A forestry co-operative prunes plantation cedar and cypress by ladder. The work is slow, and falls are its worst accidents. It wants a tree-climbing pruning robot: two people set it round a standing stem, and it climbs, cuts the branches close to the bark and comes back down, while the operator stays on the ground with a radio control. Nothing may trail from it to the ground.

Stems are rarely smooth. Bark is wet half the year, and old stubs stick out. Rain, resin and wet sawdust reach everything. Neighbouring trees stand close, and the robot travels upright in a small covered truck. If power or radio fails, the saw must stop and the robot must stay where it is. It must then be possible to take it off the stem by hand.

The maker is a small machine-building shop. Twenty robots a year don't pay for moulds or press tools, and its edge-tumbling machine takes no piece longer than 300 mm.

| Target or limit | Value |
|---|---|
| Stem diameter | 60 to 250 mm |
| Branch diameter | up to 40 mm |
| Stub left on the stem | 10 mm at most |
| Climbing speed on bare stem | 0.2 m/s or more |
| Supply, carried on board | 24 V, 600 W working power |
| Work on one charge | 40 minutes at 600 W |
| Mass, ready to work | 36 kg at most (two people) |
| Room round the stem's axis when working | 600 mm radius |
| Height in the truck | 1.2 m at most |
| Power or radio lost | saw stops, robot holds, comes off by hand |
| Volume | 20 a year |

## Design

## What the stem asks for

The radius changes by (250 − 60)/2 = 95 mm, so whatever grips must travel that far and still press evenly. My mass budget is 28 kg, but a count piece by piece comes nearer 32 kg, so I size for 32: 314 N to lift. Branches grow all round, so either the saw goes round the stem or several saws surround it.

## Main choices

| Question | Taken | Alternative, at the limits | Why it loses |
|---|---|---|---|
| Reaching all branches | one saw, robot spirals | three saws, straight climb | 3 × 480 W = 1,440 W against 600 |
| Wheel modules | three, 120° apart | four | about 6 kg more (estimate): 38 kg against 36 |
| Grip | screw with a short spring | long spring alone | 480 to 690 N over 95 mm means 2.2 N/mm, squeezed 217 mm before it starts |
| Cage | closed, hinged | open C | 850 N × 263 mm over the two hoops alone, 464 mm³ each, is 241 MPa, too much for welded 6061 |
| Cutter | upright chain bar | disc | branches must pass its 58 mm motor, so radius 138 + 29 = 167 mm; 0.6 N m gives 3.6 N at that rim |

## Climbing straight, then nearly level

Each module has a driven lower wheel and an idler 308 mm above it, which resists tipping. Both steer from −2 to 80°. At 80° a lap of a 250 mm stem rises π × 250 × tan 10° = 138 mm. The bar stands 247 mm clear above its mounting plate, so laps overlap.

Tyres are 150 mm across. Flattened by 4 mm, a driven one (90 N/mm) bears 360 N and an idler (30 N/mm) 120 N. Loaded evenly, the driven tyres hold at a friction of 314/(3 × 360) = 0.29; the worst needs about 0.41. For wet bark the clamps go up to 690 N, which lowers these to 0.20 and 0.28. At 32 rpm the robot climbs at 0.25 m/s.

A worm gear motor turns a 40 mm crank, and one link joins it to both yokes as a parallelogram. The idler's encoder measures true travel, since driven tyres creep.

## Grip that outlasts the battery

Each clamp has a Tr8 × 2 screw, which locks itself, and a 42 N/mm spring between nut and carriage. At 480 N the spring gives 5 mm each way for stubs. At 690 N it is squeezed to its stop, and only the tyres give. Spring brakes hold the driven wheels. A socket on the screw's end nut opens a clamp without power.

## Each axis: need against supply

| Axis | Needs | Has |
|---|---|---|
| Clamp, 3 | 480 N, wet 690 | 690 N on a dusty screw, which needs a wiper if resin lowers that; 850 on a clean one; the grip alone puts 850 × 213/100/2 = 905 N on a bush, of 1,290; weight and tipping come on top, still to be worked out |
| Steering, 3 | 480 N × 0.6 × 12 mm = 3.5 N m (friction and lever estimated) | 5 N m |
| Wheel, 3 | 314 × 0.075/3 = 7.9 N m shared evenly; worst wheel about 11 (estimate) | 12 N m |
| Saw tilt | 19 N m, where its relief gives | 300 N × 70 mm = 21 N m |
| Saw slide | 5 kg × 9.81 × sin 10° = 9 N, plus friction and branch push | 330 N |
| Chain | set by the wood | 0.6 N m/16 mm = 37.5 N at 10 m/s |

Steering against 690 N needs 5 N m, all that the motor is rated for, so on wet bark the controller steers only while the wheels roll.

## Cutting 5 mm from the bark

The saw slide has 165 mm of travel. A 250 mm stem needs 53.5 mm of it and a 60 mm stem 148.5. The bar leans in by 1°, so the chain's face runs 5.1 mm off the bark at the nose and 7.6 mm off it 140 mm lower. The plate that clamps the bar then runs 8.4 mm off, just over the stubs of the lap before.

A second spring leans the head inward with 5.6 N m, which takes up the play. A caught branch could overload a rigid head, so the tilt lever is centred by a spring that gives from 483 N × 40 mm = 19 N m, up to 7° each way. A switch then stops the slide.

A 35 × 3 tube carries the saw plate. With 350 N sideways at the nose it sees 141 N m of twist and 51 N m of bending, about 60 MPa.

## A cage that closes round a standing tree

Two 630 mm hoops of 22 × 1.5 tube stand 436 mm apart. The door swings 73°, which parts the lock's two halves by 693 mm. A rod with a tapered nose locks it, and its R-clip only goes in when the rod is right home.

## Pieces for twenty a year

| Pieces | Material | Process | What it asks of the shape |
|---|---|---|---|
| Hoops, rods, posts | 6061-T6 tube | rolled; sawn and coped | one hoop radius; vent holes for welding |
| Ring, arm and base plates | 6061-T6 | laser cut | flat; ring plates are too long to tumble, so their edges are chamfered |
| Slide backs | 5052-H32 | laser cut | flat |
| Yokes, tray, covers | 5052-H32 | laser cut, folded | 12 mm bend radius in 8 mm plate, 1.5 in sheet |
| End blocks, carriages, spines, clamps | 6061-T6 | milled | few set-ups, corners that a cutter can reach |
| Rims, axle housings, spring guides | 6061-T6 | turned | round, with shoulders |
| Axles, spindles, cranks | 7075-T6 | turned; cranks milled | bearing seats and keyway |
| Screw collars, chain peg | 303 stainless | turned | one-piece seats |
| Bar plate | DC01 steel | laser cut, zinc plated | 2 mm thick, to pass stubs |
| Springs | spring steel | coiled | closed ends |
| Boxes, lids, hoods, brackets, cradle, catcher | PA12 | powder printed | 2 mm box walls; no mould |
| Gaskets | foam | laser cut | flat ring |
| Circuit boards | FR4 | etched | mounting holes |

Motors, tyres, bar, chain, bearings, guide rods, sensors and battery are bought.

## Power, stops and leads

A 25.2 V, 20 Ah pack holds 504 Wh. The drives run through two contactors in series. Logic has its own core, so no axis loses its count at a stop. The wheel brakes have another, so back-driven motors can't hold them open. Stop button, radio stop and watchdog each cut the drives and set the brakes.

Leads cross to the door only at the hinge. Each module's supply runs down its post in conduit, and loops at the wheels leave slack for steering. No two plugs of a board are alike.

## Assembly and service

1. Weld the cage sections, ream the hinge seats in line, and fit clamps and ring plates. The head's mount and driver box go on the door section.
2. Build each slide, with its nut on the screw before the end bearings, then add arms, steering and axles.
3. Pass the modules in between the hoops, bolt them to ring and post, and fit their driver boxes and then the wheels.
4. Build the head and set it on its mount, then fit junction box, controller, battery and leads.
5. Hinge the sections together, then connect the leads that cross between them.

A worn wheel comes off with four screws. The battery slides out after two.

## Verdicts

| Target | Verdict |
|---|---|
| Stems 60 to 250 mm | met: 112 mm of clamp travel for 95 |
| Branches 40 mm | to be tested |
| Stub 10 mm | about 5 to 8 mm on a smooth stem; rough bark to be tested |
| 0.2 m/s | 0.25 by gearing; to be tested under load |
| 24 V, 600 W | saw 480, logic and brakes about 40, leaving 80 for slow wheels; to be tested |
| 40 minutes | met until the pack has lost a fifth: new, 504/600 h = 50 minutes |
| 36 kg | 28 budgeted, 32 counted; to be weighed |
| 600 mm radius | met: about 525, or 545 with the relief at its stop |
| 1.2 m high | met: about 1.05, which leaves 0.15 for a stand that isn't in the model yet |
| Power or radio lost | brakes and screws hold as long as the tyres grip, and the saw loses its supply; grip on wet bark, and how long the chain runs on, to be tested; hand release missed: the clamps open by hand, but the robot then drops |
| 20 a year | met: no moulds or press tools |
| Old stubs | not shown: the robot's own are 5 to 8 mm, the spring gives 5, and none at 690 N; wheel torque must be worked out, and the spring may need more travel |
| Rain, resin, sawdust | boxes are sealed, slides lie open; to be tested wet and fouled |
| Radio control | only the radio stop has a receiver in the model; one for driving must be added |

Weak spots, all still open. None of the named cures is in the model yet: its tyres have no studs, it has no rope, and the relief's switch stops only the slide.
- The bar's clamp plate clears old stubs by less than 1 mm. A lean of 1.5° would make that 1.8 mm, with stubs up to 8.8, and must be tried on rough bark.
- The head's overhang loads one wheel most: it needs a friction of about 0.41 to climb (estimate), and its motor has 1 N m to spare, so if the measured torque is higher, it needs a slower gear. If the tyres slide, the robot comes down on whoever is below: before release its hold on wet bark must be proven with added weight, and if it slips, the tyres need studs, which mark the bark and are harder to steer, so hold and steering must then be tried again.
- Hanger welds reach about 86 MPa of an allowed 100 with a clamp stalled (estimate). Fatigue from riding over stubs must still be worked out; if it governs, the tube needs gussets.
- Past the relief's stop, 100 N at the middle of the bar puts 580 N into the tilt actuator, which is rated for 300: a stronger one must take that load. If the actuator breaks, a running saw swings loose, so the relief's switch must stop chain and wheels as well as the slide, at the cost of a halt at every snag. The wheels may then only back off, and the chain waits until the operator restarts it, because a broken actuator lets the lever spring back to its centre. Before release this must be tried, with the time that the chain runs on.
- Hand release means that somebody must reach the robot, and 32 kg drops once the clamps open, so this need is missed. The cage must first hang from a rope slung round the stem above, long enough to let it down to the ground and rigged from a work platform or, where the stem bears it, in a climbing harness. Two things have to be worked out: where slings hold the cage level and clear of saw, boxes and leads, and how it comes down past stubs to a 250 mm butt. There the clamps have 10 mm left to open, of which the spring takes 5 and the flattened tyre 4, so each tyre clears the bark by about 1 mm. No robot goes out until this is proven.

design.py (build123d, millimetres) builds the pieces and their assembly, and ends with product, the parts list, where each made piece names the folder of its shop programs. Its other words: bodies: what moves as one, the first standing still; joins: how the copies of a body hold; joints: a tree, each at 0 in the pose drawn; stops: copies that meet at the end of a range; loops: pins that close a linkage; couples: gears, screws, belts and cables; springs: their two ends; cables: drawn only; order: each copy with the way it comes from, and how far; show: about six seconds of the product at work; stands: false if it is held, hung or bolted down; mounted: what a wall, door or bench holds; bends: pressed aside as the other moves; yearly: how many are made in a year; spec: the ratings, loads, sizes and flows of such a product; drives: what moves each axis; tools: tool points with their payload. Part 1 of 5:

FILE: design.py
"""Tree-climbing pruning robot: a hinged two-hoop cage, three steered wheel modules on clamp slides, and a chain saw on a tilting slide.

Bearings are in degrees from +x, heights from the lower hoop's centre line. In a module and in the head,
x points away from the trunk, y anticlockwise round it and z up.
"""

import math

from build123d import *


# ---------------------------------------------------------------- sizes

PITCH = {3: 0.5, 4: 0.7, 5: 0.8, 6: 1.0}
CLEAR = {3: 3.4, 4: 4.5, 5: 5.5, 6: 6.6}
LEAD_IN = 0.4  # chamfer at bores and seats
EDGE_BREAK = 0.3  # milled on the ring plates, spines and links, which are too long to tumble
BRUSHED_EDGE = 0.2  # on thin sheet, which is too limp to tumble
PRESS, SHAFT_PRESS, BUSH_PRESS = 0.02, 0.01, 0.05  # N7 seats and k5 shafts; only one ring of a bearing is tight; plastic bushes are sold oversize

# the tree, and how high the robot sits on it
TRUNK_D, TRUNK_L, LIFT = 218, 2000, 550

# cage
HOOP_R, HOOP_D, HOOP_WALL, CAGE_H = 304, 22, 1.5, 436
ROD_D, ROD_L, WELD_GAP = 14, 417, 0.1
ROD_WALL, POST_WALL = 1.5, 4  # the three rods that steady the slides are thicker
VENT, ROD_VENT_X = 3.2, -190  # vents the tubes for welding, and drains them
HINGE_AT, LOCK_AT = 186, 331
DOOR_RODS = (198.5, 212.5, 234, 306.5, 319)
REAR_RODS = (354, 66.5, 78.5, 92.5, 114)
KNUCKLE_W, KNUCKLE_H, KNUCKLE_L, KNUCKLE_NOSE, KNUCKLE_SHOULDER = 30, 28, 33, 12.8, 13.3
KNUCKLE_LAP = 1.75  # a bush's flange and half the gap that lets the welded sections nest
KNUCKLE_REACH = 28  # from the pivot to the floor of the hoop's socket
KNUCKLE_ANGLE = math.degrees(math.atan(KNUCKLE_REACH / HOOP_R))
PIVOT_R = math.hypot(HOOP_R, KNUCKLE_REACH)
DOOR_SPAN = LOCK_AT - HINGE_AT - 2 * KNUCKLE_ANGLE
REAR_SPAN = 360 - LOCK_AT + HINGE_AT - 2 * KNUCKLE_ANGLE
DOOR_SWING = math.degrees(math.asin(KNUCKLE_SHOULDER / (KNUCKLE_W / 2))) + 2 * KNUCKLE_ANGLE  # the lugs' corners meet the shoulders
PIVOT_ROD_D, PIVOT_ROD_L, PIVOT_THREAD = 13.9, CAGE_H + KNUCKLE_H, (6, 14)
HINGE_SHIM = (14, 20, 1.2)  # DIN 988, picked to take up the hinge's end play
LOCK_ROD_D, LOCK_TIP, LOCK_NOSE = 13.8, 8, 8  # the nose draws the lugs into line
CLIP_WIRE, CLIP_L, CLIP_HOLE, CLIP_Z = 3.2, 60, 3.7, CAGE_H - 2.5  # DIN 11024, under the upper lugs: it only goes in when the rod is right home
LOCK_LIFT, CLIP_PULL = 490, 50
HINGE_BUSH, LINK_BUSH, TILT_BUSH = (14, 16, 12, 22), (5, 7, 5, 11), (8, 10, 10, 15)  # bore, outside, length and flange

# ring plates and their clamps
RING_IN, RING_OUT, RING_T, RING_Z = 241, 289, 6, 429
RING_SLOT_R, RING_SLOT_W, RING_RELIEF_R = 272, 20, 258
DOOR_RING, REAR_RING = (191, 326), (336, 541)
DOOR_SLOTS = ((193, 200), (249, 255.5), (262, 280.5), (283.5, 303), (316, 324))
REAR_SLOTS = ((344, 354.5), (369, 375.5), (388.5, 400), (406, 425.5), (436, 459.5), (466.5, 474.5), (489, 495.5), (502, 521.5))
DOOR_CLAMPS = (203, 258.5, 313)
REAR_CLAMPS = (340.5, 18.5, 72.5, 103, 138.5, 165)
CLAMP_T, CLAMP_HALF, CLAMP_H, CLAMP_SCREW, CLAMP_SLIT = 14, 21, 18, 16, 0.6
CLAMP_TAIL_R, CLAMP_TAIL_SCREWS, CLAMP_CORNER = 248, (254, 269), 3.2

# wheel modules
MODULES = {"front": 296, "left": 176, "right": 56}
TYRE_D, TYRE_W, TYRE_SQUASH = 150, 56, 4
DRIVE_RATE, IDLER_RATE = 90, 30  # N/mm: pressed flat by TYRE_SQUASH, a driven tyre bears 360 N and an idler 120 N
WHEEL_X, MID_Z, TIER = TRUNK_D / 2 + TYRE_D / 2 - TYRE_SQUASH, 219, 154  # the wheels lie TIER above and below the slide
CLAMP_RANGE = (-86, 26)  # trunks of 60 to 250, with 7 for the cage to give, 5 for the spring and 5 to let go
STEER_RANGE = (-2, 80)
RIM_D, RIM_LIP, RIM_HALF, RIM_WALL, RIM_BARREL, RIM_WEB, RIM_FACE, RIM_BOSS = 86, 96, 24, 2, 1.5, 21, 28, 58
RIM_HOLES, HUB_HOLES = (35, 12, 9.5), (19.5, 4, 13)  # radius, number and size of the holes that lighten the web, and the boss with the axle's flange
DISC_D, DISC_T, HUB_PCD, AXLE_D = 92, 1.5, 46, 20
AXLE_FLANGE, AXLE_FLANGE_Z, AXLE_END, AXLE_BORE = 56, 15, -29, 10
KEY_W, KEY_TO, AXLE_KEY_L = 3, 6.4, 22  # DIN 6885
WHEEL_BEARING, WHEEL_BEARING_Z = (20, 32, 7), (-22, 7)  # 6804
HOUSING_D, HOUSING_FLANGE, HOUSING_FLANGE_T, HOUSING_SPIGOT, MOTOR_PCD, MOTOR_SQUARE = 36, 70, 6, 36, 60, 52
YOKE_T, YOKE_BEND, YOKE_Y, YOKE_X, YOKE_HALF, YOKE_WAIST = 8, 12, -39, 80, 28, 22
CRANK_R, CRANK_AT, CRANK_T = 40, -39, 6  # steering parallelogram
CRANK_Y, CRANK_Z = CRANK_R * math.cos(math.radians(CRANK_AT)), CRANK_R * math.sin(math.radians(CRANK_AT))
STEER_SHAFT_D, STEER_FLAT = 8, 3
CRANK_HUB, CRANK_HUB_H, CRANK_CAP_T, CRANK_SCREW = 12, 9, 7, 8  # two M4 draw the cap on to the shaft's flat with 6 kN: no play up to 11 N m
SPINDLE_X = YOKE_X + YOKE_T
SPINDLE_D, SPINDLE_BORE, SPINDLE_FLANGE, SPINDLE_FLANGE_T, SPINDLE_PCD, SPINDLE_PILOT = 20, 14, 42, 5, 32, 18
STEER_BEARING, BEARING_RIB = WHEEL_BEARING, 29  # two in each head of the spine; each bears up to 1050 N of its 2320
SPINE_X, SPINE_DEEP, SPINE_BAR, SPINE_W, SPINE_HEAD, SPINE_PAD, SPINE_SCREW = SPINDLE_X + SPINDLE_FLANGE_T + 1, 35, 16, 14, 38, 24, 27
SADDLE_X, SADDLE_PLATE, SADDLE_WALL, SADDLE_Y = SPINDLE_X - 12, 5, 12, (-46, SPINE_PAD / 2, 27)
SADDLE_SCREWS = [((SADDLE_X + SPINE_X) / 2, y) for y in (-40, -8)]
ZERO_R, ZERO_AT, ZERO_FACE = 34, CRANK_AT - 12, SADDLE_PLATE + 0.3  # the crank's edge uncovers this switch at straight ahead
STEER_MOTOR_HOLES = [(x, y) for x in (-35, 13) for y in (-15, 15)]
ARM_HALF, ARM_T = 33, 4  # half the gap between the arm plates
LINK_T, LINK_W, LINK_SLOT = 4, 14, (120, 6)

# slides: x along the screw from the motor's end, y away from the base, z across
SLIDE_X, SLIDE_Y, SLIDE_L, SAW_SLIDE_L = 7, -213, 268, 285
BLOCK_W, BLOCK_H, MOTOR_BLOCK_T, BEARING_BLOCK_T, BLOCK_SCREW = 44, 126, 10, 12, 54
GUIDE_D, GUIDE_Z, GUIDE_SEAT = 12, 40, (4, 5)
SLIT = (14, 2.6, 1)  # length, width and depth, in the bearing block's outer face
SCREW_BEARING = (8, 22, 7)  # 608: it steadies the screw's end
THRUST_BALL_BEARING_BORE, THRUST_BALL_BEARING_OD, THRUST_BALL_BEARING_H = 10, 24, 9  # 51100: it takes the grip, 850 N at most of its static 15300
THRUST_BALL_BEARING_HB, THRUST_BALL_BEARING_R, THRUST_BALL_BEARING_BALL, THRUST_BALL_BEARING_N = 11, 0.3, 4.762, 10  # the housing washer's bore, corner radius, size and number of the balls
THRUST_SEAT, THRUST_RIB, RIB_BORE = 2, 2, 15  # the two bearings lie on either side of a rib
JOURNAL_D, JOURNAL_THREAD, COLLAR_D, COLLAR_T, END_PLAY = 5, 4.5, 19, 3, 0.1  # the end is turned below the root of Tr8 x 2, so that the nut (6 inside) passes over it
COLLAR_FROM, COLLAR_TO = THRUST_SEAT - THRUST_BALL_BEARING_H - COLLAR_T, THRUST_SEAT + THRUST_RIB + SCREW_BEARING[2] + END_PLAY  # from the bearing block's inner face
END_WASHER = (5.3, 10, 1)
NEMA_PITCH, NEMA_PILOT = 31, 22  # NEMA 17 face
HOME_SWITCH, HOME_FACE, HOME_PITCH, HOOD_SCREWS = (10, 29.5), MOTOR_BLOCK_T + 0.5, 0.5, ((-14, 29), (-14, -29))
CARRIAGE_L, CARRIAGE_HALF, CARRIAGE_T, CARRIAGE_WALL = 80, 53.5, 27, 10
RAIL_Y, RAIL_T, RAIL_L = 30, 10, 48  # the saw's boom stands on two rails
RAIL_SCREWS = [(x, s * (ARM_HALF - RAIL_T / 2)) for x in (6, RAIL_L - 6) for s in (-1, 1)]  # from the carriage's front
BALL_BUSH, BUSH_SEAT = (12, 22, 32), 20  # ISO 10285 series 3, and its length between the circlips
BUSH_SPACER = (17, BALL_BUSH[1] - 0.1, CARRIAGE_L - 2 * BALL_BUSH[2] - 0.2)
KEEPER_T, KEEPER_SCREW = 2, 20
LEAD, NUT_PCD, CELL_T, CELL_SCREW = 2, 16, 10.5, 10
CARRIAGE_X, SAW_CARRIAGE_X = 103, 18
BUSH_PITCH = 100  # along a clamp's rods, for wheels that press 213 beside them: a bush bears up to 900 N
CLAMP_CARRIAGE_L, CHANNEL, ARCH_Y, ARM_RAIL_Y = BUSH_PITCH + BUSH_SEAT, 25, 20, (16, 31)
ARM_SCREW_Y, ARM_SCREWS = 25.5, (8, 34, 86, 112)
CLAMP_MOTOR, CLAMP_MOTOR_PCD, CLAMP_MOTOR_PILOT = (36, 104), 28, 22
SEAT_X, SEAT_T, SEAT_R, SEAT_HALF, SEAT_SCREW, END_CROWN = 53, 8, 19, 21, 16.5, 27  # the motor lies between the rods
SPRING_WIRE, SPRING_D, SPRING_COILS, SPRING_FREE, SPRING_L, SPRING_PLAY = 4, 28, 4.5, 50.5, 39, 5  # 42 N/mm: 480 N as drawn, 270 and 690 at its stops
SPRING_WALL_X, SPRING_PLATE_T, SPRING_PIN, SPRING_GUIDE = 45, 6, 19.5, (11, 19, 14, 6)  # guide: bore, outside, pilot and its length
SPRING_PIN_L, SPRING_PIN_HOLE = SPRING_L + SPRING_PLAY + SPRING_PLATE_T, 6.2
OPEN_SWITCH_X, OPEN_SWITCH_Z = 243, CARRIAGE_HALF + 0.7  # sees the carriage at the open end
STRIP_W, STRIP_SCREW = 44, 8  # keeps chips off the saw slide's screw
BACK_T = 5
BACK_Y = SLIDE_Y - BLOCK_W / 2 - BACK_T
HANGER_R, HANGER_AT, HANGER_TUBE, HANGER_FOOT_T, HANGER_HEAD_T = 264, -54, (35, 3), 8, 6  # takes the clamp's moment up to the ring plate
HANGER_Z = MID_Z + BLOCK_H / 2
HANGER_L = RING_Z - HANGER_HEAD_T - HANGER_FOOT_T - HANGER_Z
HANGER_BOLTS = [(x, y) for x in (-14, 14) for y in (-19, 19)]
POST_AT, POST_Z, POST_CLAMP = -62, 100, (34, 14, 12)  # the rod that steadies a slide; clamp width, height and screw offset
POST_X, POST_Y = HOOP_R * math.cos(math.radians(POST_AT)), HOOP_R * math.sin(math.radians(POST_AT))
POSTS, POST_CAP_T = {name: (bearing + POST_AT) % 360 for name, bearing in MODULES.items()}, 11

# boxes: length, width, depth and corner radius
WALL, LID_T, PILOT = 2, 2, 2.3  # PILOT: hole for a 2.9 tapping screw
GASKET_T, GASKET_SHUT, GASKET_W, SEAL_T = 3, 2, 4, 0.8
LID_RIB = (4, 7)  # width and depth: shallow enough for the head box's lid to slide out behind its cage rod
DRIVER_VENT, JUNCTION_VENT, VENT_PILOT = (48, 22), (-16, 18), 4.2  # place along the wall, and height
DRIVER_BOX, DRIVER_BOX_X, DRIVER_BOX_SCREWS = (116, 132, 34, 3), 210, [(x, y) for x in (-40, 40) for y in (-40, 40)]
DRIVER_GLANDS, GLAND_Z, GLAND_NUT = (-36, -12, 12, 36), 20, 5
DRIVER_BOARD, DRIVER_BOARD_Y, BOARD_T, BOARD_Z, BOARD_HOLE = (96, 92), 10, 1.6, 10, 4
HEAD_BOX_AT, HEAD_BOX_R, HEAD_BOX_Z, BRACKET_T, BRACKET_FLANGE = 211, 252, 240, 4, 8
JUNCTION_AT, JUNCTION_BOX, JUNCTION_R, JUNCTION_Z, JUNCTION_SCREWS = 176, (84, 90, 31, 6), 318, 497, ((270, -13), (270, 13))
JUNCTION_GLAND_Z, JUNCTION_GLANDS = 16, ((1, -22, 12), (1, -2, 12), (1, 20, 16), (-1, 0, 16))  # side, height, thread
TRAY_AT, TRAY_CENTRE, TRAY_Z, TRAY, TRAY_T = MODULES["right"], (250, -38), 475, (240, 90.4, 84), 1.5
TRAY_BOLTS, TRAY_WINDOWS = ((228, -135), (268, -62), (262, 60)), ((-62, 0), (-10, 0), (60, 0))
TRAY_VENTS, TRAY_VENT_H = ((-91, 38), (0, 96), (91, 38)), 52  # place and length, in the outer wall
BATTERY, BATTERY_FEET, BATTERY_SCREWS, BATTERY_SCREW_Z = (235, 80, 62), 7, (-60, 60), 36
BATTERY_PLUG = (-23, 40, 20)  # across, height and length
CONTROL_BOX, CONTROL_Z, CONTROL_SCREWS = (236, 90, 56, 8), 72, (-80, 80)
CONTROL_GLANDS = ((-1, -23, 16), (-1, 2, 16), (-1, 25, 12), (1, 0, 12))  # end, place across, thread
CONTROL_GLAND_Z, STOP_X, SWITCH_X, SWITCH_Z = 38, 62, 92, 37
MAIN_BOARD, MAIN_BOARD_X = (70, 66), 76  # 20 stay free in front of its plugs
DRIVER_PLUGS, MAIN_PLUGS, PLUG_PEG = ((10, -15), (14, 8.5), (8, 31)), ((2, 19), (6, 6.5), (10, -12)), 5.2  # Micro-Fit 3.0: pins, which differ on each board, and place along the edge
NANO_PINS, NANO_X, NANO_PITCH, NANO_PEG, NANO_PEG_D = 8, -32.5, 2.5, 3.8, 1.7  # a slide motor's plug is a Nano-Fit 2.5, so that no lead fits another's header
CONTACTORS, CONTACTOR_TAB = ((-22, -20), (7, -20)), 19
FUSES, FUSE_SCREW = {amps: [(-98 + 17 * k, -13) for k in places] for amps, places in ((40, [0]), (25, [1]), (15, [2, 3]))}, 16
RECEIVER_AT, RECEIVER_SCREW = (-6, 20), 24
TERMINALS_AT, TERMINALS_Z, TERMINAL_POLES, JUNCTION_POLES, TERMINAL_PITCH, TERMINAL_SEAT = (-72, 23), 8, 6, 7, 11.5, 8.2
FUSE_PLACES = [spot for spots in FUSES.values() for spot in spots]
CONTROL_POSTS = [*[(x, y + CONTACTOR_TAB) for x, y in CONTACTORS], *[(x, y + s * FUSE_SCREW) for x, y in FUSE_PLACES for s in (-1, 1)], *[(RECEIVER_AT[0] + s * RECEIVER_SCREW, RECEIVER_AT[1]) for s in (-1, 1)]]

CONDUIT_D, CONDUIT_BORE, CONDUIT_RIB, CONDUIT_Z = 13, 10, 5, (170, 380)  # guards a module's supply along its post
TIES = {"Rod tie": (ROD_D, CONDUIT_D), "Hoop tie": (HOOP_D, 6), "Trunk cable tie": (HOOP_D, 9.5)}  # round a tube and a cable
TIE_SIDE, ROD_TIES, DOOR_TIES, REAR_TIES = 217, (200, 370), (218, 227, 248, 264), (122, 150)

# cutting head: y from its middle plane
HEAD_AT, HEAD_Y = 217, 20
TILT_X, TILT_Z, TILT_LEVER, TILT_RANGE = 258, 462, 70, (-10, 10)
MOUNT_W, MOUNT_BASE, MOUNT_CHEEK, MOUNT_TOP = 26, 13, 10, 20
MOUNT_BOLTS, BRACKET_BOLTS = [(TILT_X, y) for y in (-34, 4, 40)], [(264, -52), (264, -15)]
LUG_W, LUG_HUB, LUG_POST, LUG_PAD, LUG_CHORD = 12, 9, 12, 8, 4  # each lug is a truss from the pivot to both end blocks
MOUNT_IN = BLOCK_SCREW + LUG_W / 2 + 1
# The actuator pushes on a lever that a clamp spring centres in the windows of two fixed plates. It gives either way from 19 N m (275 N in the actuator),
# by 50 mm at the middle of the bar, and its tongue then leaves a switch that stops the slide
RELIEF_R, RELIEF_ANGLE, RELIEF_PLATE_T, RELIEF_LEVER_T, RELIEF_COVER_T, RELIEF_BAR = 40, 7, 5, 8, 4, 6
RELIEF_SPACER, RELIEF_WINDOW, RELIEF_SWITCH, RELIEF_TONGUE = (4.3, 8, 10), 26.6, (34, -25), 5
RELIEF_SCREWS = [(x, y) for x in (-9, 9) for y in (-5.5, 15)]
RELIEF_STOP = (SPRING_L / 2 + RELIEF_BAR + RELIEF_SPACER[1] / 2) / math.cos(math.radians(RELIEF_ANGLE)) + RELIEF_R * math.tan(math.radians(RELIEF_ANGLE))
RELIEF_STOPS = [(s * RELIEF_STOP, RELIEF_R) for s in (-1, 1)]
# A spring leans the head toward the trunk with 5.6 N m, more than its weight or the chain's pull turns it back, so all play stays taken up
BIAS_AT, BIAS_WIRE, BIAS_D, BIAS_COILS, BIAS_FREE, SPIGOT = (300, 18), 2.5, 22, 8, 72, (16.5, 5)
LEDGE_T, LEDGE_Z, LEDGE_SCREWS = 5, RING_Z + RING_T + MOUNT_BASE, [(TILT_X + s * 6, BIAS_AT[1]) for s in (-1, 1)]
BASE_Z, BASE_T, SAW_SLIDE_X, SAW_RANGE = 505, 5, 440, (-5, 160)
SAW_SLIDE_Z, BIAS_L = BASE_Z + BASE_T + BLOCK_W / 2, BASE_Z - LEDGE_Z - LEDGE_T
HEEL_Y, ACTUATOR_Y, ACTUATOR_SLEEVE = BLOCK_H / 2 + 1, 71, (5.3, 10, 30)
LEVEL_X, LEVEL_Y, LEVEL_SCREW = 410, -14, 14  # inclinometer under the base
HOOD = (56, 76, 78)
SAW_X, SAW_Z, SAW_PLATE_T, SAW_PAD, SAW_PLATE_Y = 210, 650, 10, 2, (-88, 114)  # the motor's face and axis
SAW_MOTOR_PCD, SAW_MOTOR_PILOT, SAW_SIDE_SCREWS, SIDE_T = 44, 25, (-24, 36), 3
BOOM, BOOM_PAD, FOOT_T, FOOT_H = HANGER_TUBE, 44, 8, 14  # a tube welded between the saw plate and a foot on the carriage: it bears 350 N on the bar's edge
FOOT_X, FOOT_Z = SAW_SLIDE_X - SAW_CARRIAGE_X - CARRIAGE_L, SAW_SLIDE_Z + RAIL_Y
BOOM_L, BOOM_Z = FOOT_X - SAW_X, FOOT_Z + BOOM_PAD / 2
BAR_T, BAR_NOSE, BAR_NOSE_R, BAR_HALF, SPROCKET_R = 4, 338, 23, 27, 16
BAR_TAIL, BAR_SLOT, BAR_SLOT_END, BAR_GAUGE, BAR_GROOVE, CHAIN_LINK = 24, 6.4, 117, 1.3, 6, 12.7  # a stock 1/4 inch bar with an open slot
BAR_STUDS, BAR_TONGUES = [(0, 68), (0, 94)], ((45, 62), (100, 112))  # the tongues fill the slot and take the feed, the studs only clamp
BAR_SEAT, BAR_PLATE_W, BAR_PLATE_Y, BAR_PLATE_T = ((19.5, 44), (22, 113)), 39, (49, 107), 2  # seat and plate shut the oil holes on both faces
PEG_AT, PEG_D, PEG_TRAVEL, OIL_AT = (-11, 84), 8, 8, (15, 60)  # the oil hole breaks into the floor of the bar's groove
CHAIN_W, KERF, BAR_WASHER = 4.6, 5.6, (6.4, 12, 1.6)
CUT_LEAN, CUT_SLIDE = -1, 69.5  # it cuts with the nose leaning in, 5 off the bark, so that the bar plate, 8 off, passes the stubs
BAR_Z = SAW_PLATE_T + SAW_PAD
CHAIN_Z, SPROCKET_Z, SPROCKET_CLIP = BAR_Z + BAR_T / 2, 4, BAR_Z + 1.4
CATCHER_R, CATCHER_T, CATCHER_RAMP, CATCHER_LOW, CATCHER_SCREWS = 28, 5, 20, -42, ((-18, -33), (7, -34))
# Both bark sensors look up past the bar's leading edge: one meets the bark 75 above the nose, before the chain gets there, the other 215 lower, where the cutting ends
SENSORS, SENSOR_Z, SENSOR_SCREW, SENSOR_T, SENSOR_ROOF = ((380, 44), (440, 58)), 691, 12.5, 11, 58  # place and elevation
COVER_X, COVER_Z, COVER_H, SHEET_T = (266, 474), 708, 66, 1.5
COVER_HALF = ARM_HALF + SIDE_T
COVER_VENT = (52, 5, 14)  # length, width, and depth below the top
COVER_SCREWS, COVER_SCREW_Z, SHIELD_SCREWS, SAW_DRIVER_SCREWS = (280, 410), 690, ((296, 10), (346, 10), (321, 22)), (392, 448)
SHIELD_Y, SHIELD_LIP, SHIELD_H = 93, (147, 212), 42  # shield and tank clear the stubs on a trunk of 250
TANK, TANK_AT, TANK_STEP = (54, 46), (208, 67), 640
CRADLE_X, CRADLE_Z, CRADLE_SCREW = 228, 634, 12.5

X, Y, Z = Vector(1, 0, 0), Vector(0, 1, 0), Vector(0, 0, 1)
UP, DOWN = (Align.CENTER, Align.CENTER, Align.MIN), (Align.CENTER, Align.CENTER, Align.MAX)


# ---------------------------------------------------------------- features

def at(x=0, y=0, z=0, axis=Z, side=None):
    """A place whose own z lies along axis, and whose own x along side."""
    return Location(Plane((x, y, z), x_dir=side or (Y if abs(axis.X) > 0.9 else X), z_dir=axis))


def polar(r, angle):
    return r * math.cos(math.radians(angle)), r * math.sin(math.radians(angle))


def swung(point, angle):
    return polar(math.hypot(*point), math.degrees(math.atan2(point[1], point[0])) + angle)


def bolt_circle(d):
    return [polar(d / 2, 45 + 90 * k) for k in range(4)]


def hole(d, depth, lead_in=0):
    Cylinder(d / 2, depth, align=DOWN, mode=Mode.SUBTRACT)
    if lead_in:
        Cone(d / 2, d / 2 + lead_in, lead_in, align=DOWN, mode=Mode.SUBTRACT)


def tapped(d, depth):
    """A blind thread, drilled three pitches deeper."""
    hole(d, depth)
    hole(d - PITCH[d], depth + 3 * PITCH[d])


def countersunk(d, depth):
    """For an ISO 10642 head."""
    hole(CLEAR[d], depth, 1.12 * d - CLEAR[d] / 2)


def half_section(points):
    with BuildSketch(Plane.XZ) as section:
        Polygon(*points, align=None)
    return section.sketch


def fold(origin, outward, length, t, r):
    """A right-angled bend that turns a sheet on z = 0 upward; its line runs through origin."""
    along = outward.cross(Z)
    with BuildSketch(Plane(Vector(*origin, t + r) - along * length / 2, x_dir=outward, z_dir=along)) as quarter:
        Circle(r + t)
        Circle(r, mode=Mode.SUBTRACT)
        Rectangle(r + t, r + t, align=(Align.MIN, Align.MAX), mode=Mode.INTERSECT)
    extrude(quarter.sketch, amount=length, dir=along)


def flange(origin, outward, length, t, r, height, corner):
    """A bend with a plain leg, height from the sheet's underside."""
    fold(origin, outward, length, t, r)
    with BuildSketch(Plane(Vector(*origin, t + r) + outward * r, x_dir=Z.cross(outward), z_dir=outward)) as leg:
        Rectangle(length, height - t - r, align=(Align.CENTER, Align.MIN))
        fillet([v for v in leg.vertices() if v.Y > 1], corner)
    extrude(leg.sketch, amount=t, dir=outward)


def cut_edges(sheet, t):
    """Where both skins of a sheet end at its outline and windows."""
    skins = [face for face in sheet.faces() if 2 * face.area > t * sum(edge.length for edge in face.edges())]
    edges = [edge for face in skins for edge in face.edges() if not edge.is_closed]
    return [edge for edge in edges if edges.count(edge) == 1]


def corners(size, inset):
    return [(i * (size[0] / 2 - inset), j * (size[1] / 2 - inset)) for i in (-1, 1) for j in (-1, 1)]


# ---------------------------------------------------------------- cage

def hoop(span):
    with BuildPart() as arc:
        with BuildSketch(Plane.XZ):
            with Locations((HOOP_R, 0)):
                Circle(HOOP_D / 2)
                Circle(HOOP_D / 2 - HOOP_WALL, mode=Mode.SUBTRACT)
        revolve(axis=Axis.Z, revolution_arc=span)
    return arc.part


def make_door_hoop():
    return hoop(DOOR_SPAN)


def make_rear_hoop():
    return hoop(REAR_SPAN)


def upright(wall):
    with BuildPart() as rod:
        Cylinder(ROD_D / 2, ROD_L, rotation=(0, 90, 0))
        Cylinder(ROD_D / 2 - wall, ROD_L, rotation=(0, 90, 0), mode=Mode.SUBTRACT)
        with Locations((-CAGE_H / 2, 0), (CAGE_H / 2, 0)):
            Cylinder(HOOP_D / 2 + WELD_GAP, 2 * ROD_D, mode=Mode.SUBTRACT)  # coped to the hoops
        with Locations(at(ROD_VENT_X, -ROD_D / 2, 0, -Y)):
            hole(VENT, ROD_D / 2)
    return rod.part


def make_cage_rod():
    return upright(ROD_WALL)


def make_cage_post():
    return upright(POST_WALL)


def make_knuckle():
    half = KNUCKLE_W / 2
    tangent = math.degrees(math.acos(KNUCKLE_NOSE / half))
    with BuildPart() as knuckle:
        with BuildSketch(Plane.XY.offset(-KNUCKLE_H / 2)) as plan:
            Polygon((0, half), polar(KNUCKLE_NOSE, 90 + tangent), polar(KNUCKLE_NOSE, -90 - tangent), (0, -half), (KNUCKLE_L, -half), (KNUCKLE_L, half), align=None)
            Circle(KNUCKLE_NOSE)
            fillet(plan.vertices().group_by(Axis.X)[-1], 2)
        extrude(amount=KNUCKLE_H)
        with Locations((KNUCKLE_SHOULDER, 0, -KNUCKLE_LAP)):
            Box(KNUCKLE_L, 2 * KNUCKLE_W, KNUCKLE_H, align=(Align.MAX, Align.CENTER, Align.MIN), mode=Mode.SUBTRACT)  # half lap
        with Locations((0, 0, -KNUCKLE_LAP)):
            hole(HINGE_BUSH[1], KNUCKLE_H, LEAD_IN)  # H7 for the bush, reamed in line after welding
        with Locations(at(KNUCKLE_L, axis=X)):
            hole(HOOP_D + 2 * WELD_GAP, KNUCKLE_L - KNUCKLE_REACH)
        with Locations(at(KNUCKLE_REACH, 0, 5, X)):
            hole(VENT, KNUCKLE_REACH - KNUCKLE_SHOULDER)
    return knuckle.part


def make_pivot_rod():
    r = PIVOT_ROD_D / 2
    with BuildPart() as rod:
        revolve(half_section([(0, 0), (r - 1, 0), (r, 1), (r, PIVOT_ROD_L - 1), (r - 1, PIVOT_ROD_L), (0, PIVOT_ROD_L)]), Axis.Z)
        with Locations(at(axis=-Z), at(z=PIVOT_ROD_L)):
            tapped(*PIVOT_THREAD)
    return rod.part


def make_lock_rod():
    r = LOCK_ROD_D / 2
    with BuildPart() as rod:
        revolve(half_section([(0, -LOCK_NOSE), (LOCK_TIP / 2, -LOCK_NOSE), (r, 0), (r, PIVOT_ROD_L - 1), (r - 1, PIVOT_ROD_L), (0, PIVOT_ROD_L)]), Axis.Z)
        with Locations(at(z=PIVOT_ROD_L)):
            tapped(*PIVOT_THREAD)
        with Locations(at(r, 0, CLIP_Z, X)):
            hole(CLIP_HOLE, LOCK_ROD_D)
    return rod.part


def ring_plate(span, slots, clamps, modules, plain, threads=(), sunk_below=()):
    start, end = span
    with BuildPart() as ring:
        with BuildSketch() as plan:
            with BuildLine():
                CenterArc((0, 0), RING_IN, start, end - start)
                CenterArc((0, 0), RING_OUT, start, end - start)
                for angle in span:
                    Line(polar(RING_IN, angle), polar(RING_OUT, angle))
            make_face()
            for angle in modules:  # room for the upper tyre
                with Locations(polar(RING_RELIEF_R - 90, angle)):
                    Circle(90, mode=Mode.SUBTRACT)
            for angle in clamps:
                with Locations(Location(polar(HOOP_R, angle), angle)):
                    Rectangle(2 * (CLAMP_HALF + CLAMP_CORNER) + 1, CLAMP_T + 1, mode=Mode.SUBTRACT)
            fillet([v for v in plan.vertices() if math.hypot(v.X, v.Y) > RING_OUT - 0.1 or math.hypot(v.X, v.Y) < RING_IN + 0.1], 2)
            round_end = math.degrees(RING_SLOT_W / 2 / RING_SLOT_R)
            for a, b in slots:
                SlotArc(Edge.make_circle(RING_SLOT_R, start_angle=a + round_end, end_angle=b - round_end), RING_SLOT_W, mode=Mode.SUBTRACT)
        extrude(amount=RING_T)
        with Locations((0, 0, RING_T)):
            with Locations(*[polar(r, angle) for angle in clamps for r in CLAMP_TAIL_SCREWS]):
                hole(CLEAR[4], RING_T)
            with Locations(*[swung((HANGER_R + x, y), angle + HANGER_AT) for angle in modules for x, y in HANGER_BOLTS]):
                countersunk(5, RING_T)
            with Locations(*plain):
                hole(CLEAR[5], RING_T)
            for point in threads:
                with Locations(point):
                    hole(4, RING_T)
        for point in sunk_below:
            with Locations(at(*point, 0, -Z)):
                countersunk(5, RING_T)
    return ring.part


def make_door_ring():
    bracket, mount = ([swung((x, y + HEAD_Y), HEAD_AT) for x, y in bolts] for bolts in (BRACKET_BOLTS, MOUNT_BOLTS))
    return ring_plate(DOOR_RING, DOOR_SLOTS, DOOR_CLAMPS, [MODULES["front"]], bracket, sunk_below=mount)


def make_rear_ring():
    return ring_plate(REAR_RING, REAR_SLOTS, REAR_CLAMPS, [MODULES["left"], MODULES["right"]], [swung(p, TRAY_AT) for p in TRAY_BOLTS], [swung(p, JUNCTION_AT) for p in JUNCTION_SCREWS])


def make_hoop_clamp():
    """About the hoop's centre line: x outward, y up."""
    top, seat, tail, low = -CLAMP_SLIT / 2, RING_Z - CAGE_H, CLAMP_TAIL_R - HOOP_R, -CLAMP_H - 1
    with BuildPart() as clamp:
        with BuildSketch(Plane.XY.offset(-CLAMP_T / 2)) as side:
            Polygon((tail, low), (CLAMP_HALF, low), (CLAMP_HALF, top), (-CLAMP_HALF, top), (-CLAMP_HALF, seat), (tail, seat), align=None)
            fillet(side.vertices().group_by(Axis.Y)[0], 3)
            fillet([v for v in side.vertices() if abs(v.Y - seat) < 0.01 and v.X > tail + 1], CLAMP_CORNER)
            Circle(HOOP_D / 2 + 0.08, mode=Mode.SUBTRACT)
        extrude(amount=CLAMP_T)
        with Locations(*[at(x, top, axis=Y) for x in (-CLAMP_SCREW, CLAMP_SCREW)]):
            tapped(4, 11)
        with Locations(*[at(r - HOOP_R, seat, axis=Y) for r in CLAMP_TAIL_SCREWS]):
            hole(4, seat - low)
    return clamp.part


def make_clamp_cap():
    with BuildPart() as cap:
        with BuildSketch(Plane.XY.offset(-CLAMP_T / 2)) as side:
            with Locations((0, CLAMP_SLIT / 2)):
                Rectangle(2 * CLAMP_HALF, CLAMP_H - 2 - CLAMP_SLIT / 2, align=(Align.CENTER, Align.MIN))
            fillet(side.vertices().group_by(Axis.Y)[-1], 1.5)
            Circle(HOOP_D / 2 + 0.08, mode=Mode.SUBTRACT)
        extrude(amount=CLAMP_T)
        with Locations(*[at(x, CLAMP_H - 2, axis=Y) for x in (-CLAMP_SCREW, CLAMP_SCREW)]):
            hole(CLEAR[4], CLAMP_H)
    return cap.part


# ---------------------------------------------------------------- wheels and steering

def rim_profile():
    seat, lip, inside, bore, e = RIM_D / 2, RIM_LIP / 2, RIM_D / 2 - RIM_BARREL, AXLE_D / 2, LEAD_IN
    return [(inside, -RIM_HALF), (lip - e, -RIM_HALF), (lip, e - RIM_HALF), (lip, RIM_WALL - RIM_HALF), (seat, RIM_WALL - RIM_HALF), (seat, RIM_HALF - RIM_WALL), (lip, RIM_HALF - RIM_WALL),
            (lip, RIM_HALF - e), (lip - e, RIM_HALF), (RIM_BOSS / 2, RIM_HALF), (RIM_BOSS / 2, RIM_FACE - e), (RIM_BOSS / 2 - e, RIM_FACE), (bore, RIM_FACE), (bore, RIM_WEB + e), (bore + e, RIM_WEB), (inside, RIM_WEB)]


def make_rim():
    with BuildPart() as rim:
        revolve(half_section(rim_profile()), Axis.Z)
        with Locations(*[(*p, RIM_FACE) for p in bolt_circle(HUB_PCD)]):
            hole(CLEAR[5], RIM_FACE - RIM_WEB)
        with Locations((0, 0, RIM_HALF)):
            with PolarLocations(RIM_HOLES[0], RIM_HOLES[1]):
                hole(RIM_HOLES[2], RIM_HALF - RIM_WEB)
        with Locations((0, 0, RIM_FACE)):
            with PolarLocations(HUB_HOLES[0], HUB_HOLES[1]):
                hole(HUB_HOLES[2], RIM_FACE - RIM_WEB)
    return rim.part


def make_hub_disc():
    with BuildPart() as disc:
        with BuildSketch():
            Circle(DISC_D / 2)
            Circle(AXLE_D / 2, mode=Mode.SUBTRACT)
            with Locations(*bolt_circle(HUB_PCD)):
                Circle(CLEAR[5] / 2, mode=Mode.SUBTRACT)
        extrude(amount=DISC_T)
    return disc.part


def axle_profile():
    r, flange_r, clip, e = (AXLE_D + SHAFT_PRESS) / 2, AXLE_FLANGE / 2, WHEEL_BEARING_Z[0], LEAD_IN
    shoulder, pilot, tip = AXLE_FLANGE_Z - 1, AXLE_D / 2 - 0.02, RIM_FACE - 2
    return [(AXLE_BORE / 2 + e, AXLE_END), (r - e, AXLE_END), (r, AXLE_END + e), (r, clip - 1.3), (9.5, clip - 1.3), (9.5, clip), (r, clip), (r, shoulder), (11.5, shoulder), (11.5, AXLE_FLANGE_Z),  # DIN 471 groove
            (flange_r, AXLE_FLANGE_Z), (flange_r, RIM_WEB - e), (flange_r - e, RIM_WEB), (pilot, RIM_WEB), (pilot, tip - e), (pilot - e, tip), (7, tip), (7, AXLE_END + AXLE_KEY_L), (AXLE_BORE / 2, AXLE_END + AXLE_KEY_L), (AXLE_BORE / 2, AXLE_END + e)]


def make_axle():
    with BuildPart() as axle:
        revolve(half_section(axle_profile()), Axis.Z)
        with Locations((0, 0, AXLE_END)):
            Box(KEY_TO, KEY_W, AXLE_KEY_L, align=(Align.MIN, Align.CENTER, Align.MIN), mode=Mode.SUBTRACT)  # DIN 6885 keyway
        with Locations(*[(*p, RIM_WEB) for p in bolt_circle(HUB_PCD)]):
            hole(5, RIM_WEB - AXLE_FLANGE_Z)
        with Locations((0, 0, RIM_WEB)):
            with PolarLocations(HUB_HOLES[0], HUB_HOLES[1]):
                hole(HUB_HOLES[2], RIM_WEB - AXLE_FLANGE_Z)
    return axle.part


def axle_housing_profile():
    seat, rib, e = WHEEL_BEARING[1] / 2, BEARING_RIB / 2, LEAD_IN  # H7: the outer rings slide in
    face, back, end = YOKE_Y + YOKE_T, YOKE_Y + 0.5, WHEEL_BEARING_Z[1] + WHEEL_BEARING[2]
    spigot, r, flange_r = HOUSING_SPIGOT / 2, HOUSING_D / 2, HOUSING_FLANGE / 2
    return [(seat + e, back), (spigot - e, back), (spigot, back + e), (spigot, face), (flange_r, face), (flange_r, face + HOUSING_FLANGE_T - e), (flange_r - e, face + HOUSING_FLANGE_T), (r, face + HOUSING_FLANGE_T), (r, end - e), (r - e, end),
            (seat + e, end), (seat, end - e), (seat, WHEEL_BEARING_Z[1]), (rib, WHEEL_BEARING_Z[1]), (rib, WHEEL_BEARING_Z[0] + WHEEL_BEARING[2]), (seat, WHEEL_BEARING_Z[0] + WHEEL_BEARING[2]), (seat, back + e)]


def make_axle_housing():
    with BuildPart() as housing:
        revolve(half_section(axle_housing_profile()), Axis.Z)
        Box(MOTOR_SQUARE, MOTOR_SQUARE, -2 * YOKE_Y, mode=Mode.INTERSECT)
        with Locations(*[(*p, YOKE_Y + YOKE_T + HOUSING_FLANGE_T) for p in bolt_circle(MOTOR_PCD)]):
            hole(4, HOUSING_FLANGE_T)
    return housing.part


def make_yoke():
    """The motor's face lies on z = 0, with the axle along z; y points down."""
    line, spindle, start = YOKE_X - YOKE_BEND, -YOKE_Y, YOKE_T + YOKE_BEND
    with BuildPart() as yoke:
        with BuildSketch() as side:
            edge = [(-YOKE_HALF, YOKE_HALF), (YOKE_HALF, YOKE_HALF), (2 * YOKE_WAIST, YOKE_WAIST), (line, YOKE_WAIST)]
            Polygon(*[(x, -y) for x, y in edge], *reversed(edge), align=None)
            fillet([v for v in side.vertices() if v.X < line - 1], 6)
            Circle(HOUSING_SPIGOT / 2 + 0.15, mode=Mode.SUBTRACT)
        extrude(amount=YOKE_T)
        fold((line, 0), X, 2 * YOKE_WAIST, YOKE_T, YOKE_BEND)
        with BuildSketch(Plane.YZ.offset(YOKE_X)) as back:
            pin, top = (-CRANK_Z, spindle + CRANK_Y), spindle + SPINDLE_FLANGE / 2
            Polygon((-YOKE_WAIST, start), (YOKE_WAIST, start), (YOKE_WAIST, spindle), (pin[0] + 10, pin[1] + 7), (pin[0] - 6, pin[1] + 7), (4, top), (-YOKE_WAIST, top), align=None)
            fillet([v for v in back.vertices() if v.Y > start + 1], 6)
        extrude(amount=YOKE_T)
        with Locations(*[(*p, YOKE_T) for p in bolt_circle(MOTOR_PCD)]):
            hole(CLEAR[4], YOKE_T)
        with Locations(at(YOKE_X, 0, spindle, -X)):
            hole(SPINDLE_PILOT, YOKE_T)
            with Locations(*bolt_circle(SPINDLE_PCD)):
                countersunk(4, YOKE_T)
        with Locations(at(YOKE_X, *pin, -X)):
            hole(4, YOKE_T)
    return yoke.part


def steering_spindle_profile():
    r, bore, pilot, flange_r, e = (SPINDLE_D + SHAFT_PRESS) / 2, SPINDLE_BORE / 2, SPINDLE_PILOT / 2 - 0.02, SPINDLE_FLANGE / 2, LEAD_IN
    shoulder = SPINE_X - SPINDLE_X
    clip = shoulder + SPINE_DEEP
    return [(bore, -4), (pilot - e, -4), (pilot, e - 4), (pilot, 0), (flange_r, 0), (flange_r, SPINDLE_FLANGE_T - e), (flange_r - e, SPINDLE_FLANGE_T), (11.5, SPINDLE_FLANGE_T), (11.5, shoulder), (r, shoulder),
            (r, clip), (9.5, clip), (9.5, clip + 1.3), (r, clip + 1.3), (r, clip + 3.5 - e), (r - e, clip + 3.5), (bore, clip + 3.5)]  # DIN 471 groove


def make_steering_spindle():
    with BuildPart() as spindle:
        revolve(half_section(steering_spindle_profile()), Axis.Z)
        with Locations(*[(*p, SPINDLE_FLANGE_T) for p in bolt_circle(SPINDLE_PCD)]):
            hole(4, SPINDLE_FLANGE_T)
    return spindle.part


def make_spine():
    """The face that lies on the saddle is z = 0; z points away from the wheels."""
    ends = [(-TIER, 0), (TIER, 0)]
    with BuildPart() as spine:
        with BuildSketch() as plan:
            Rectangle(2 * TIER, SPINE_W)
            with Locations(*ends):
                Circle(SPINE_HEAD / 2)
            fillet([v for v in plan.vertices() if abs(v.Y) > 1], 16)
            pad = [(-ARM_HALF - 40, SPINE_W / 2), (-ARM_HALF, SPINE_PAD / 2), (ARM_HALF, SPINE_PAD / 2), (ARM_HALF + 40, SPINE_W / 2)]
            Polygon(*[(x, -y) for x, y in pad], *reversed(pad), align=None)
            fillet([v for v in plan.vertices() if ARM_HALF - 1 < abs(v.X) < TIER / 2], 16)
        extrude(amount=SPINE_BAR)
        with Locations(*ends):
            Cylinder(SPINE_HEAD / 2, SPINE_DEEP, align=UP)
        with Locations(*[at(x, 0, z, out) for x, _ in ends for z, out in ((0, -Z), (SPINE_DEEP, Z))]):
            hole(STEER_BEARING[1], STEER_BEARING[2], LEAD_IN)  # H7: the outer rings slide in
            hole(BEARING_RIB, SPINE_DEEP)
        with Locations((-SPINE_SCREW, 0, SPINE_BAR), (SPINE_SCREW, 0, SPINE_BAR)):
            hole(CLEAR[6], SPINE_BAR)
    return spine.part


def make_saddle():
    """The steering motor's face lies on z = 0, with its shaft along z; y is up."""
    back, wall_end, front = SADDLE_Y
    height = SPINE_X - SADDLE_X
    with BuildPart() as saddle:
        with BuildSketch() as plan:
            with Locations((back, 0)):
                Rectangle(front - back, 2 * ARM_HALF, align=(Align.MIN, Align.CENTER))
            fillet(plan.vertices(), 3)
        extrude(amount=height)
        with Locations((0, 0, SADDLE_PLATE)):
            Box(200, 2 * (ARM_HALF - SADDLE_WALL), height, align=UP, mode=Mode.SUBTRACT)  # room for the crank
            with Locations((wall_end, 0)):
                Box(50, 100, height, align=(Align.MIN, Align.CENTER, Align.MIN), mode=Mode.SUBTRACT)
            hole(14, SADDLE_PLATE)
            with Locations(*STEER_MOTOR_HOLES):
                countersunk(4, SADDLE_PLATE)
            with Locations(polar(ZERO_R, ZERO_AT)):
                hole(5, SADDLE_PLATE)  # M5 x 0.5 for the zero switch
        with Locations((0, -SPINE_SCREW, height), (0, SPINE_SCREW, height)):
            hole(6, height)
        with Locations(*[at(y, s * ARM_HALF, x - SADDLE_X, Y * s) for x, y in SADDLE_SCREWS for s in (-1, 1)]):
            hole(5, SADDLE_WALL)
    return saddle.part


def make_crank():
    """About the steering shaft, whose flat faces -x."""
    face = CLAMP_SLIT - STEER_FLAT
    with BuildPart() as crank:
        with BuildSketch() as hub:
            with Locations((face, 0)):
                Rectangle(CRANK_HUB - face, 2 * CRANK_HUB, align=(Align.MIN, Align.CENTER))
            fillet(hub.vertices().group_by(Axis.X)[-1], 2)
        extrude(amount=CRANK_HUB_H)
        with BuildSketch() as plan:
            SlotCenterPoint(polar((CRANK_R + CRANK_HUB) / 2, CRANK_AT), (CRANK_Y, CRANK_Z), LINK_W)
            Rectangle(CRANK_HUB, LINK_W, rotation=CRANK_AT, align=(Align.MIN, Align.CENTER))
            split(bisect_by=Plane.YZ.offset(face))
            add(hub.sketch)
            fillet([v for v in plan.vertices() if abs(abs(swung((v.X, v.Y), -CRANK_AT)[1]) - LINK_W / 2) < 0.01 and math.hypot(v.X, v.Y) < CRANK_R / 2], CLAMP_CORNER)
        extrude(amount=CRANK_T)
        with BuildSketch():
            SlotCenterPoint((face, 0), (0, 0), STEER_SHAFT_D)  # H8
        extrude(amount=CRANK_HUB_H, mode=Mode.SUBTRACT)
        with Locations((CRANK_Y, CRANK_Z, CRANK_T)):
            hole(4, CRANK_T)
        with Locations(*[at(face, s * CRANK_SCREW, CRANK_HUB_H / 2, -X) for s in (-1, 1)]):
            tapped(4, 10)
    return crank.part


def make_crank_cap():
    """The face that bears on the shaft's flat is z = 0."""
    with BuildPart() as cap:
        with BuildSketch():
            RectangleRounded(2 * CRANK_HUB, CRANK_HUB_H, 1)
        extrude(amount=CRANK_CAP_T)
        with Locations(*[(s * CRANK_SCREW, 0, CRANK_CAP_T) for s in (-1, 1)]):
            hole(CLEAR[4], CRANK_CAP_T)
    return cap.part


def make_link():
    with BuildPart() as link:
        with BuildSketch():
            SlotCenterToCenter(2 * TIER, LINK_W)
            with Locations((-TIER / 2, 0), (TIER / 2, 0)):
                SlotOverall(*LINK_SLOT, mode=Mode.SUBTRACT)
        extrude(amount=LINK_T)
        with Locations(*[(x, 0, LINK_T) for x in (-TIER, 0, TIER)]):
            hole(LINK_BUSH[1], LINK_T)  # H7 for the bushes
    return link.part

def make_arm_plate():
    """From the carriage's inner end on the guide rods' plane."""
    tip_x, tip_y = WHEEL_X + SADDLE_SCREWS[0][0] - SLIDE_X - CARRIAGE_X, -SLIDE_Y
    root, end = ARM_RAIL_Y[0] + 2, CLAMP_CARRIAGE_L
    with BuildPart() as plate:
        with BuildSketch() as plan:
            Polygon((0, root), (end, root), (end, 50), (tip_x + 8.5, 112), (tip_x + 8.5, tip_y), (tip_x - 10, tip_y), (tip_x - 20, 180), (0, 34), align=None)
            fillet(plan.vertices(), 6)
        with BuildSketch(mode=Mode.PRIVATE) as window:
            Polygon((27, 35), (end - 19, 35), (end - 19, 56), (tip_x - 9.5, 118), (tip_x - 9.5, 168), align=None)
            fillet(window.vertices(), 5)
        extrude(plan.sketch - window.sketch, amount=ARM_T)
        with Locations(*[(x, ARM_SCREW_Y, ARM_T) for x in ARM_SCREWS], *[(tip_x, y - SLIDE_Y, ARM_T) for _, y in SADDLE_SCREWS]):
            hole(CLEAR[5], ARM_T)
    return plate.part


# ---------------------------------------------------------------- slides

def end_block(t, pockets, top, crown=None):
    """Its outer face lies on z = 0; x is across the slide, y away from the base."""
    half, low = BLOCK_H / 2, -BLOCK_W / 2
    edge = [(half, 9), (16, crown), (-16, crown), (-half, 9)] if crown else [(half, -low), (-half, -low)]
    with BuildPart() as block:
        with BuildSketch() as outline:
            Polygon((-half, low), (half, low), *edge, align=None)
            fillet(outline.vertices(), 2)
        extrude(amount=t)
        with BuildSketch(Plane.XY.offset(3)):
            for x, y, length, width in pockets:
                with Locations((-x, y), (x, y)):
                    RectangleRounded(length, width, 3.5)
        extrude(amount=t, mode=Mode.SUBTRACT)
        if not crown:
            with Locations(*[at(x, -low, t / 2, Y) for x in (-STRIP_SCREW, STRIP_SCREW)]):
                tapped(3, 6)
        with Locations(at(-GUIDE_Z, axis=-Z), at(GUIDE_Z, axis=-Z)):
            countersunk(5, t)
        with Locations(*[at(x, -BLOCK_W / 2, t / 2, -Y) for x in (-BLOCK_SCREW, BLOCK_SCREW)], at(top * BLOCK_H / 2, 0, t / 2, X * top)):
            tapped(5, 13)
    return block.part


def make_motor_block():
    t = MOTOR_BLOCK_T
    with BuildPart() as block:
        add(end_block(t, [(49, 14, 22, 10), (42, -14, 14, 10)], -1))
        with Locations((0, 0, t)):
            hole(NEMA_PILOT + 0.1, t)
            with Locations((-GUIDE_Z, 0), (GUIDE_Z, 0)):
                hole(GUIDE_D, GUIDE_SEAT[0], LEAD_IN)
            with Locations(*corners((NEMA_PITCH, NEMA_PITCH), 0), *[(-z, y) for y, z in HOOD_SCREWS]):
                hole(CLEAR[3], t)
                hole(6.5, 3.5)
            with Locations((-HOME_SWITCH[1], HOME_SWITCH[0])):
                hole(5, t)  # M5 x 0.5 for the home switch
    return block.part


def make_bearing_block():
    t = BEARING_BLOCK_T
    with BuildPart() as block:
        add(end_block(t, [(23, 0, 14, 38), (46, 14, 28, 10), (40.5, -14, 17, 10)], 1))
        with Locations(at(axis=-Z)):
            hole(SCREW_BEARING[1] - PRESS, t - THRUST_SEAT - THRUST_RIB, LEAD_IN)
        with Locations((0, 0, t)):
            hole(THRUST_BALL_BEARING_OD + 1, THRUST_SEAT, LEAD_IN)
            hole(RIB_BORE, t)
            with Locations((-GUIDE_Z, 0), (GUIDE_Z, 0)):
                hole(GUIDE_D, GUIDE_SEAT[1], LEAD_IN)
        with BuildSketch():  # the slits beside the rods' screws are only shallow
            with Locations(*[(s * (GUIDE_Z + 14), 0) for s in (-1, 1)]):
                SlotOverall(*SLIT[:2])
        extrude(amount=SLIT[2], mode=Mode.SUBTRACT)
    return block.part


def screw_collar_profile():
    """From the bearing block's inner face. The screw's end nut clamps it against the thread's shoulder; its step stops short of the 608."""
    bore, r, thrust, steady, e = JOURNAL_D / 2, COLLAR_D / 2, (THRUST_BALL_BEARING_BORE + SHAFT_PRESS) / 2, SCREW_BEARING[0] / 2 - 0.02, LEAD_IN
    face, step = COLLAR_FROM + COLLAR_T, THRUST_SEAT + THRUST_RIB / 2
    return [(bore, COLLAR_TO), (steady - e, COLLAR_TO), (steady, COLLAR_TO - e), (steady, step), (thrust - e, step), (thrust, step - e), (thrust, face), (r, face), (r, COLLAR_FROM + e), (r - e, COLLAR_FROM), (bore, COLLAR_FROM)]


def make_screw_collar():
    with BuildPart() as collar:
        revolve(half_section(screw_collar_profile()), Axis.Z)
    return collar.part


def make_inner_block():
    t = MOTOR_BLOCK_T
    with BuildPart() as block:
        add(end_block(t, [(35.5, -14, 27, 10), (26.5, -1, 9, 36)], -1, END_CROWN))
        with Locations((0, 0, t)):
            hole(CLAMP_MOTOR[0] + 1, t)  # the motor passes through
            with Locations((-GUIDE_Z, 0), (GUIDE_Z, 0)):
                hole(GUIDE_D, GUIDE_SEAT[0], LEAD_IN)
    return block.part


def make_motor_seat():
    """The clamp motor's face lies on z = 0; y points away from the base."""
    low = -BLOCK_W / 2
    with BuildPart() as seat:
        with BuildSketch() as outline:
            Polygon((-SEAT_HALF, low), (SEAT_HALF, low), (SEAT_HALF, 8), (10, SEAT_R), (-10, SEAT_R), (-SEAT_HALF, 8), align=None)
            fillet(outline.vertices(), 1)
        extrude(amount=SEAT_T)
        with Locations((0, 0, SEAT_T)):
            hole(CLAMP_MOTOR_PILOT + 0.1, SEAT_T)
            with Locations(*bolt_circle(CLAMP_MOTOR_PCD)):
                countersunk(3, SEAT_T)
        with Locations(*[at(x, low, SEAT_T / 2, -Y) for x in (-SEAT_SCREW, SEAT_SCREW)]):
            tapped(4, 9)
    return seat.part


def make_clamp_carriage():
    """From its inner end along x; z points away from the slide's base."""
    (under, top), low, stations = ARM_RAIL_Y, -CARRIAGE_T / 2, (BUSH_SEAT / 2, CLAMP_CARRIAGE_L - BUSH_SEAT / 2)
    wall = SPRING_WALL_X + CARRIAGE_WALL
    with BuildPart() as carriage:
        with BuildSketch(Plane.XY.offset(under)):  # rails and arches
            Rectangle(CLAMP_CARRIAGE_L, 2 * ARM_HALF, align=(Align.MIN, Align.CENTER))
            for start, end in ((BUSH_SEAT, SPRING_WALL_X), (wall, BUSH_PITCH)):
                with Locations((start, 0)):
                    RectangleRounded(end - start, 2 * CHANNEL, 7, align=(Align.MIN, Align.CENTER), mode=Mode.SUBTRACT)
        extrude(amount=top - under)
        for reach, height in ((CARRIAGE_HALF, CARRIAGE_T), (ARM_HALF, under - low)):  # a boss for each bush, on a neck
            with Locations(*[(x, s * (CHANNEL + reach) / 2, low) for x in stations for s in (-1, 1)]):
                Box(BUSH_SEAT, reach - CHANNEL, height, align=UP)
        with Locations((SPRING_WALL_X, 0, low)):
            Box(CARRIAGE_WALL, 2 * CHANNEL, under - low, align=(Align.MIN, Align.CENTER, Align.MIN))
        with Locations((stations[0], 0, ARCH_Y)):
            Box(2 * BUSH_SEAT, 2 * CHANNEL - 4, ARCH_Y - under, align=DOWN, mode=Mode.SUBTRACT)  # passes over the motor
        with Locations(*[at(x, s * GUIDE_Z, 0, out) for x, out in ((0, -X), (CLAMP_CARRIAGE_L, X)) for s in (-1, 1)]):
            hole(BALL_BUSH[1], BUSH_SEAT, LEAD_IN)  # H7
        with Locations(at(wall, axis=X)):
            hole(SPRING_GUIDE[2], CARRIAGE_WALL, LEAD_IN)  # H7
            with Locations((-SPRING_PIN, 0), (SPRING_PIN, 0)):
                hole(5, CARRIAGE_WALL)
        for x in ARM_SCREWS:
            with Locations(*[at(x, s * ARM_HALF, ARM_SCREW_Y, Y * s) for s in (-1, 1)]):
                if BUSH_SEAT < x < BUSH_PITCH:
                    hole(5, ARM_HALF - CHANNEL)
                else:
                    tapped(5, 10)
    return carriage.part


def make_clamp_spring():
    with BuildPart() as spring:
        Cylinder(SPRING_D / 2, SPRING_L, align=UP)
        Cylinder(SPRING_D / 2 - SPRING_WIRE, SPRING_L, align=UP, mode=Mode.SUBTRACT)
    return spring.part


def spring_guide_profile():
    """It centres the spring, and its end stops the spring plate."""
    bore, r, pilot, e = SPRING_GUIDE[0] / 2, SPRING_GUIDE[1] / 2, (SPRING_GUIDE[2] + 2 * PRESS) / 2, LEAD_IN
    foot, end = -SPRING_GUIDE[3], SPRING_L - SPRING_PLAY
    return [(bore, foot), (pilot - e, foot), (pilot, foot + e), (pilot, 0), (r, 0), (r, end - 1), (r - 1, end), (bore, end)]


def make_spring_guide():
    with BuildPart() as guide:
        revolve(half_section(spring_guide_profile()), Axis.Z)
    return guide.part


def make_spring_plate():
    """The spring bears on z = 0, the load cell on the other face."""
    with BuildPart() as plate:
        with BuildSketch() as outline:
            edge = [(-SPRING_PIN - 6, 5), (-6, SPRING_D / 2), (6, SPRING_D / 2), (SPRING_PIN + 6, 5)]
            Polygon(*[(x, -y) for x, y in edge], *reversed(edge), align=None)
            fillet(outline.vertices(), 3)
            Rectangle(2 * CHANNEL - 1, SPRING_D, mode=Mode.INTERSECT)
            Circle(4.5, mode=Mode.SUBTRACT)
        extrude(amount=SPRING_PLATE_T)
        with Locations(*[(x, 0, SPRING_PLATE_T) for x in (-SPRING_PIN, SPRING_PIN)]):
            hole(SPRING_PIN_HOLE, SPRING_PLATE_T)
        with Locations(*[at(0, s * CELL_SCREW, 0, -Z) for s in (-1, 1)]):
            countersunk(3, SPRING_PLATE_T)
    return plate.part


def make_carriage():
    """The saw's. From its motor end along x; z points away from the slide's base."""
    window = ARM_HALF - RAIL_T
    with BuildPart() as carriage:
        with BuildSketch(Plane.XY.offset(-CARRIAGE_T / 2)):
            RectangleRounded(CARRIAGE_L, 2 * CARRIAGE_HALF, 2, align=(Align.MIN, Align.CENTER))
        extrude(amount=CARRIAGE_T)
        with Locations(*[(CARRIAGE_L, s * (ARM_HALF - RAIL_T / 2), CARRIAGE_T / 2) for s in (-1, 1)]):
            Box(RAIL_L, RAIL_T, RAIL_Y - CARRIAGE_T / 2, align=(Align.MAX, Align.CENTER, Align.MIN))
        with BuildSketch():
            with Locations((CARRIAGE_L / 2, 0)):
                RectangleRounded(CARRIAGE_L - 2 * CARRIAGE_WALL, 2 * window, 8)
        extrude(amount=CARRIAGE_T / 2, both=True, mode=Mode.SUBTRACT)
        with Locations(at(0, -GUIDE_Z, 0, -X), at(0, GUIDE_Z, 0, -X)):
            hole(BALL_BUSH[1], CARRIAGE_L)  # H7
        with Locations(at(CARRIAGE_L, axis=X)):
            hole(23, CARRIAGE_WALL)
        with Locations(at(axis=-X)):
            hole(9, CARRIAGE_WALL)
        with Locations(*[at(0, s * CELL_SCREW, 0, -X) for s in (-1, 1)]):
            countersunk(3, CARRIAGE_WALL)
        with Locations(*[at(x, s * KEEPER_SCREW, 0, out) for x, out in ((0, -X), (CARRIAGE_L, X)) for s in (-1, 1)]):
            tapped(3, 7.3)
        with Locations(*[(CARRIAGE_L - x, y, RAIL_Y) for x, y in RAIL_SCREWS]):
            tapped(5, 13)
    return carriage.part


def make_bush_spacer():
    bore, outside, length = BUSH_SPACER
    with BuildPart() as spacer:
        Cylinder(outside / 2, length, align=UP)
        Cylinder(bore / 2, length, align=UP, mode=Mode.SUBTRACT)
    return spacer.part
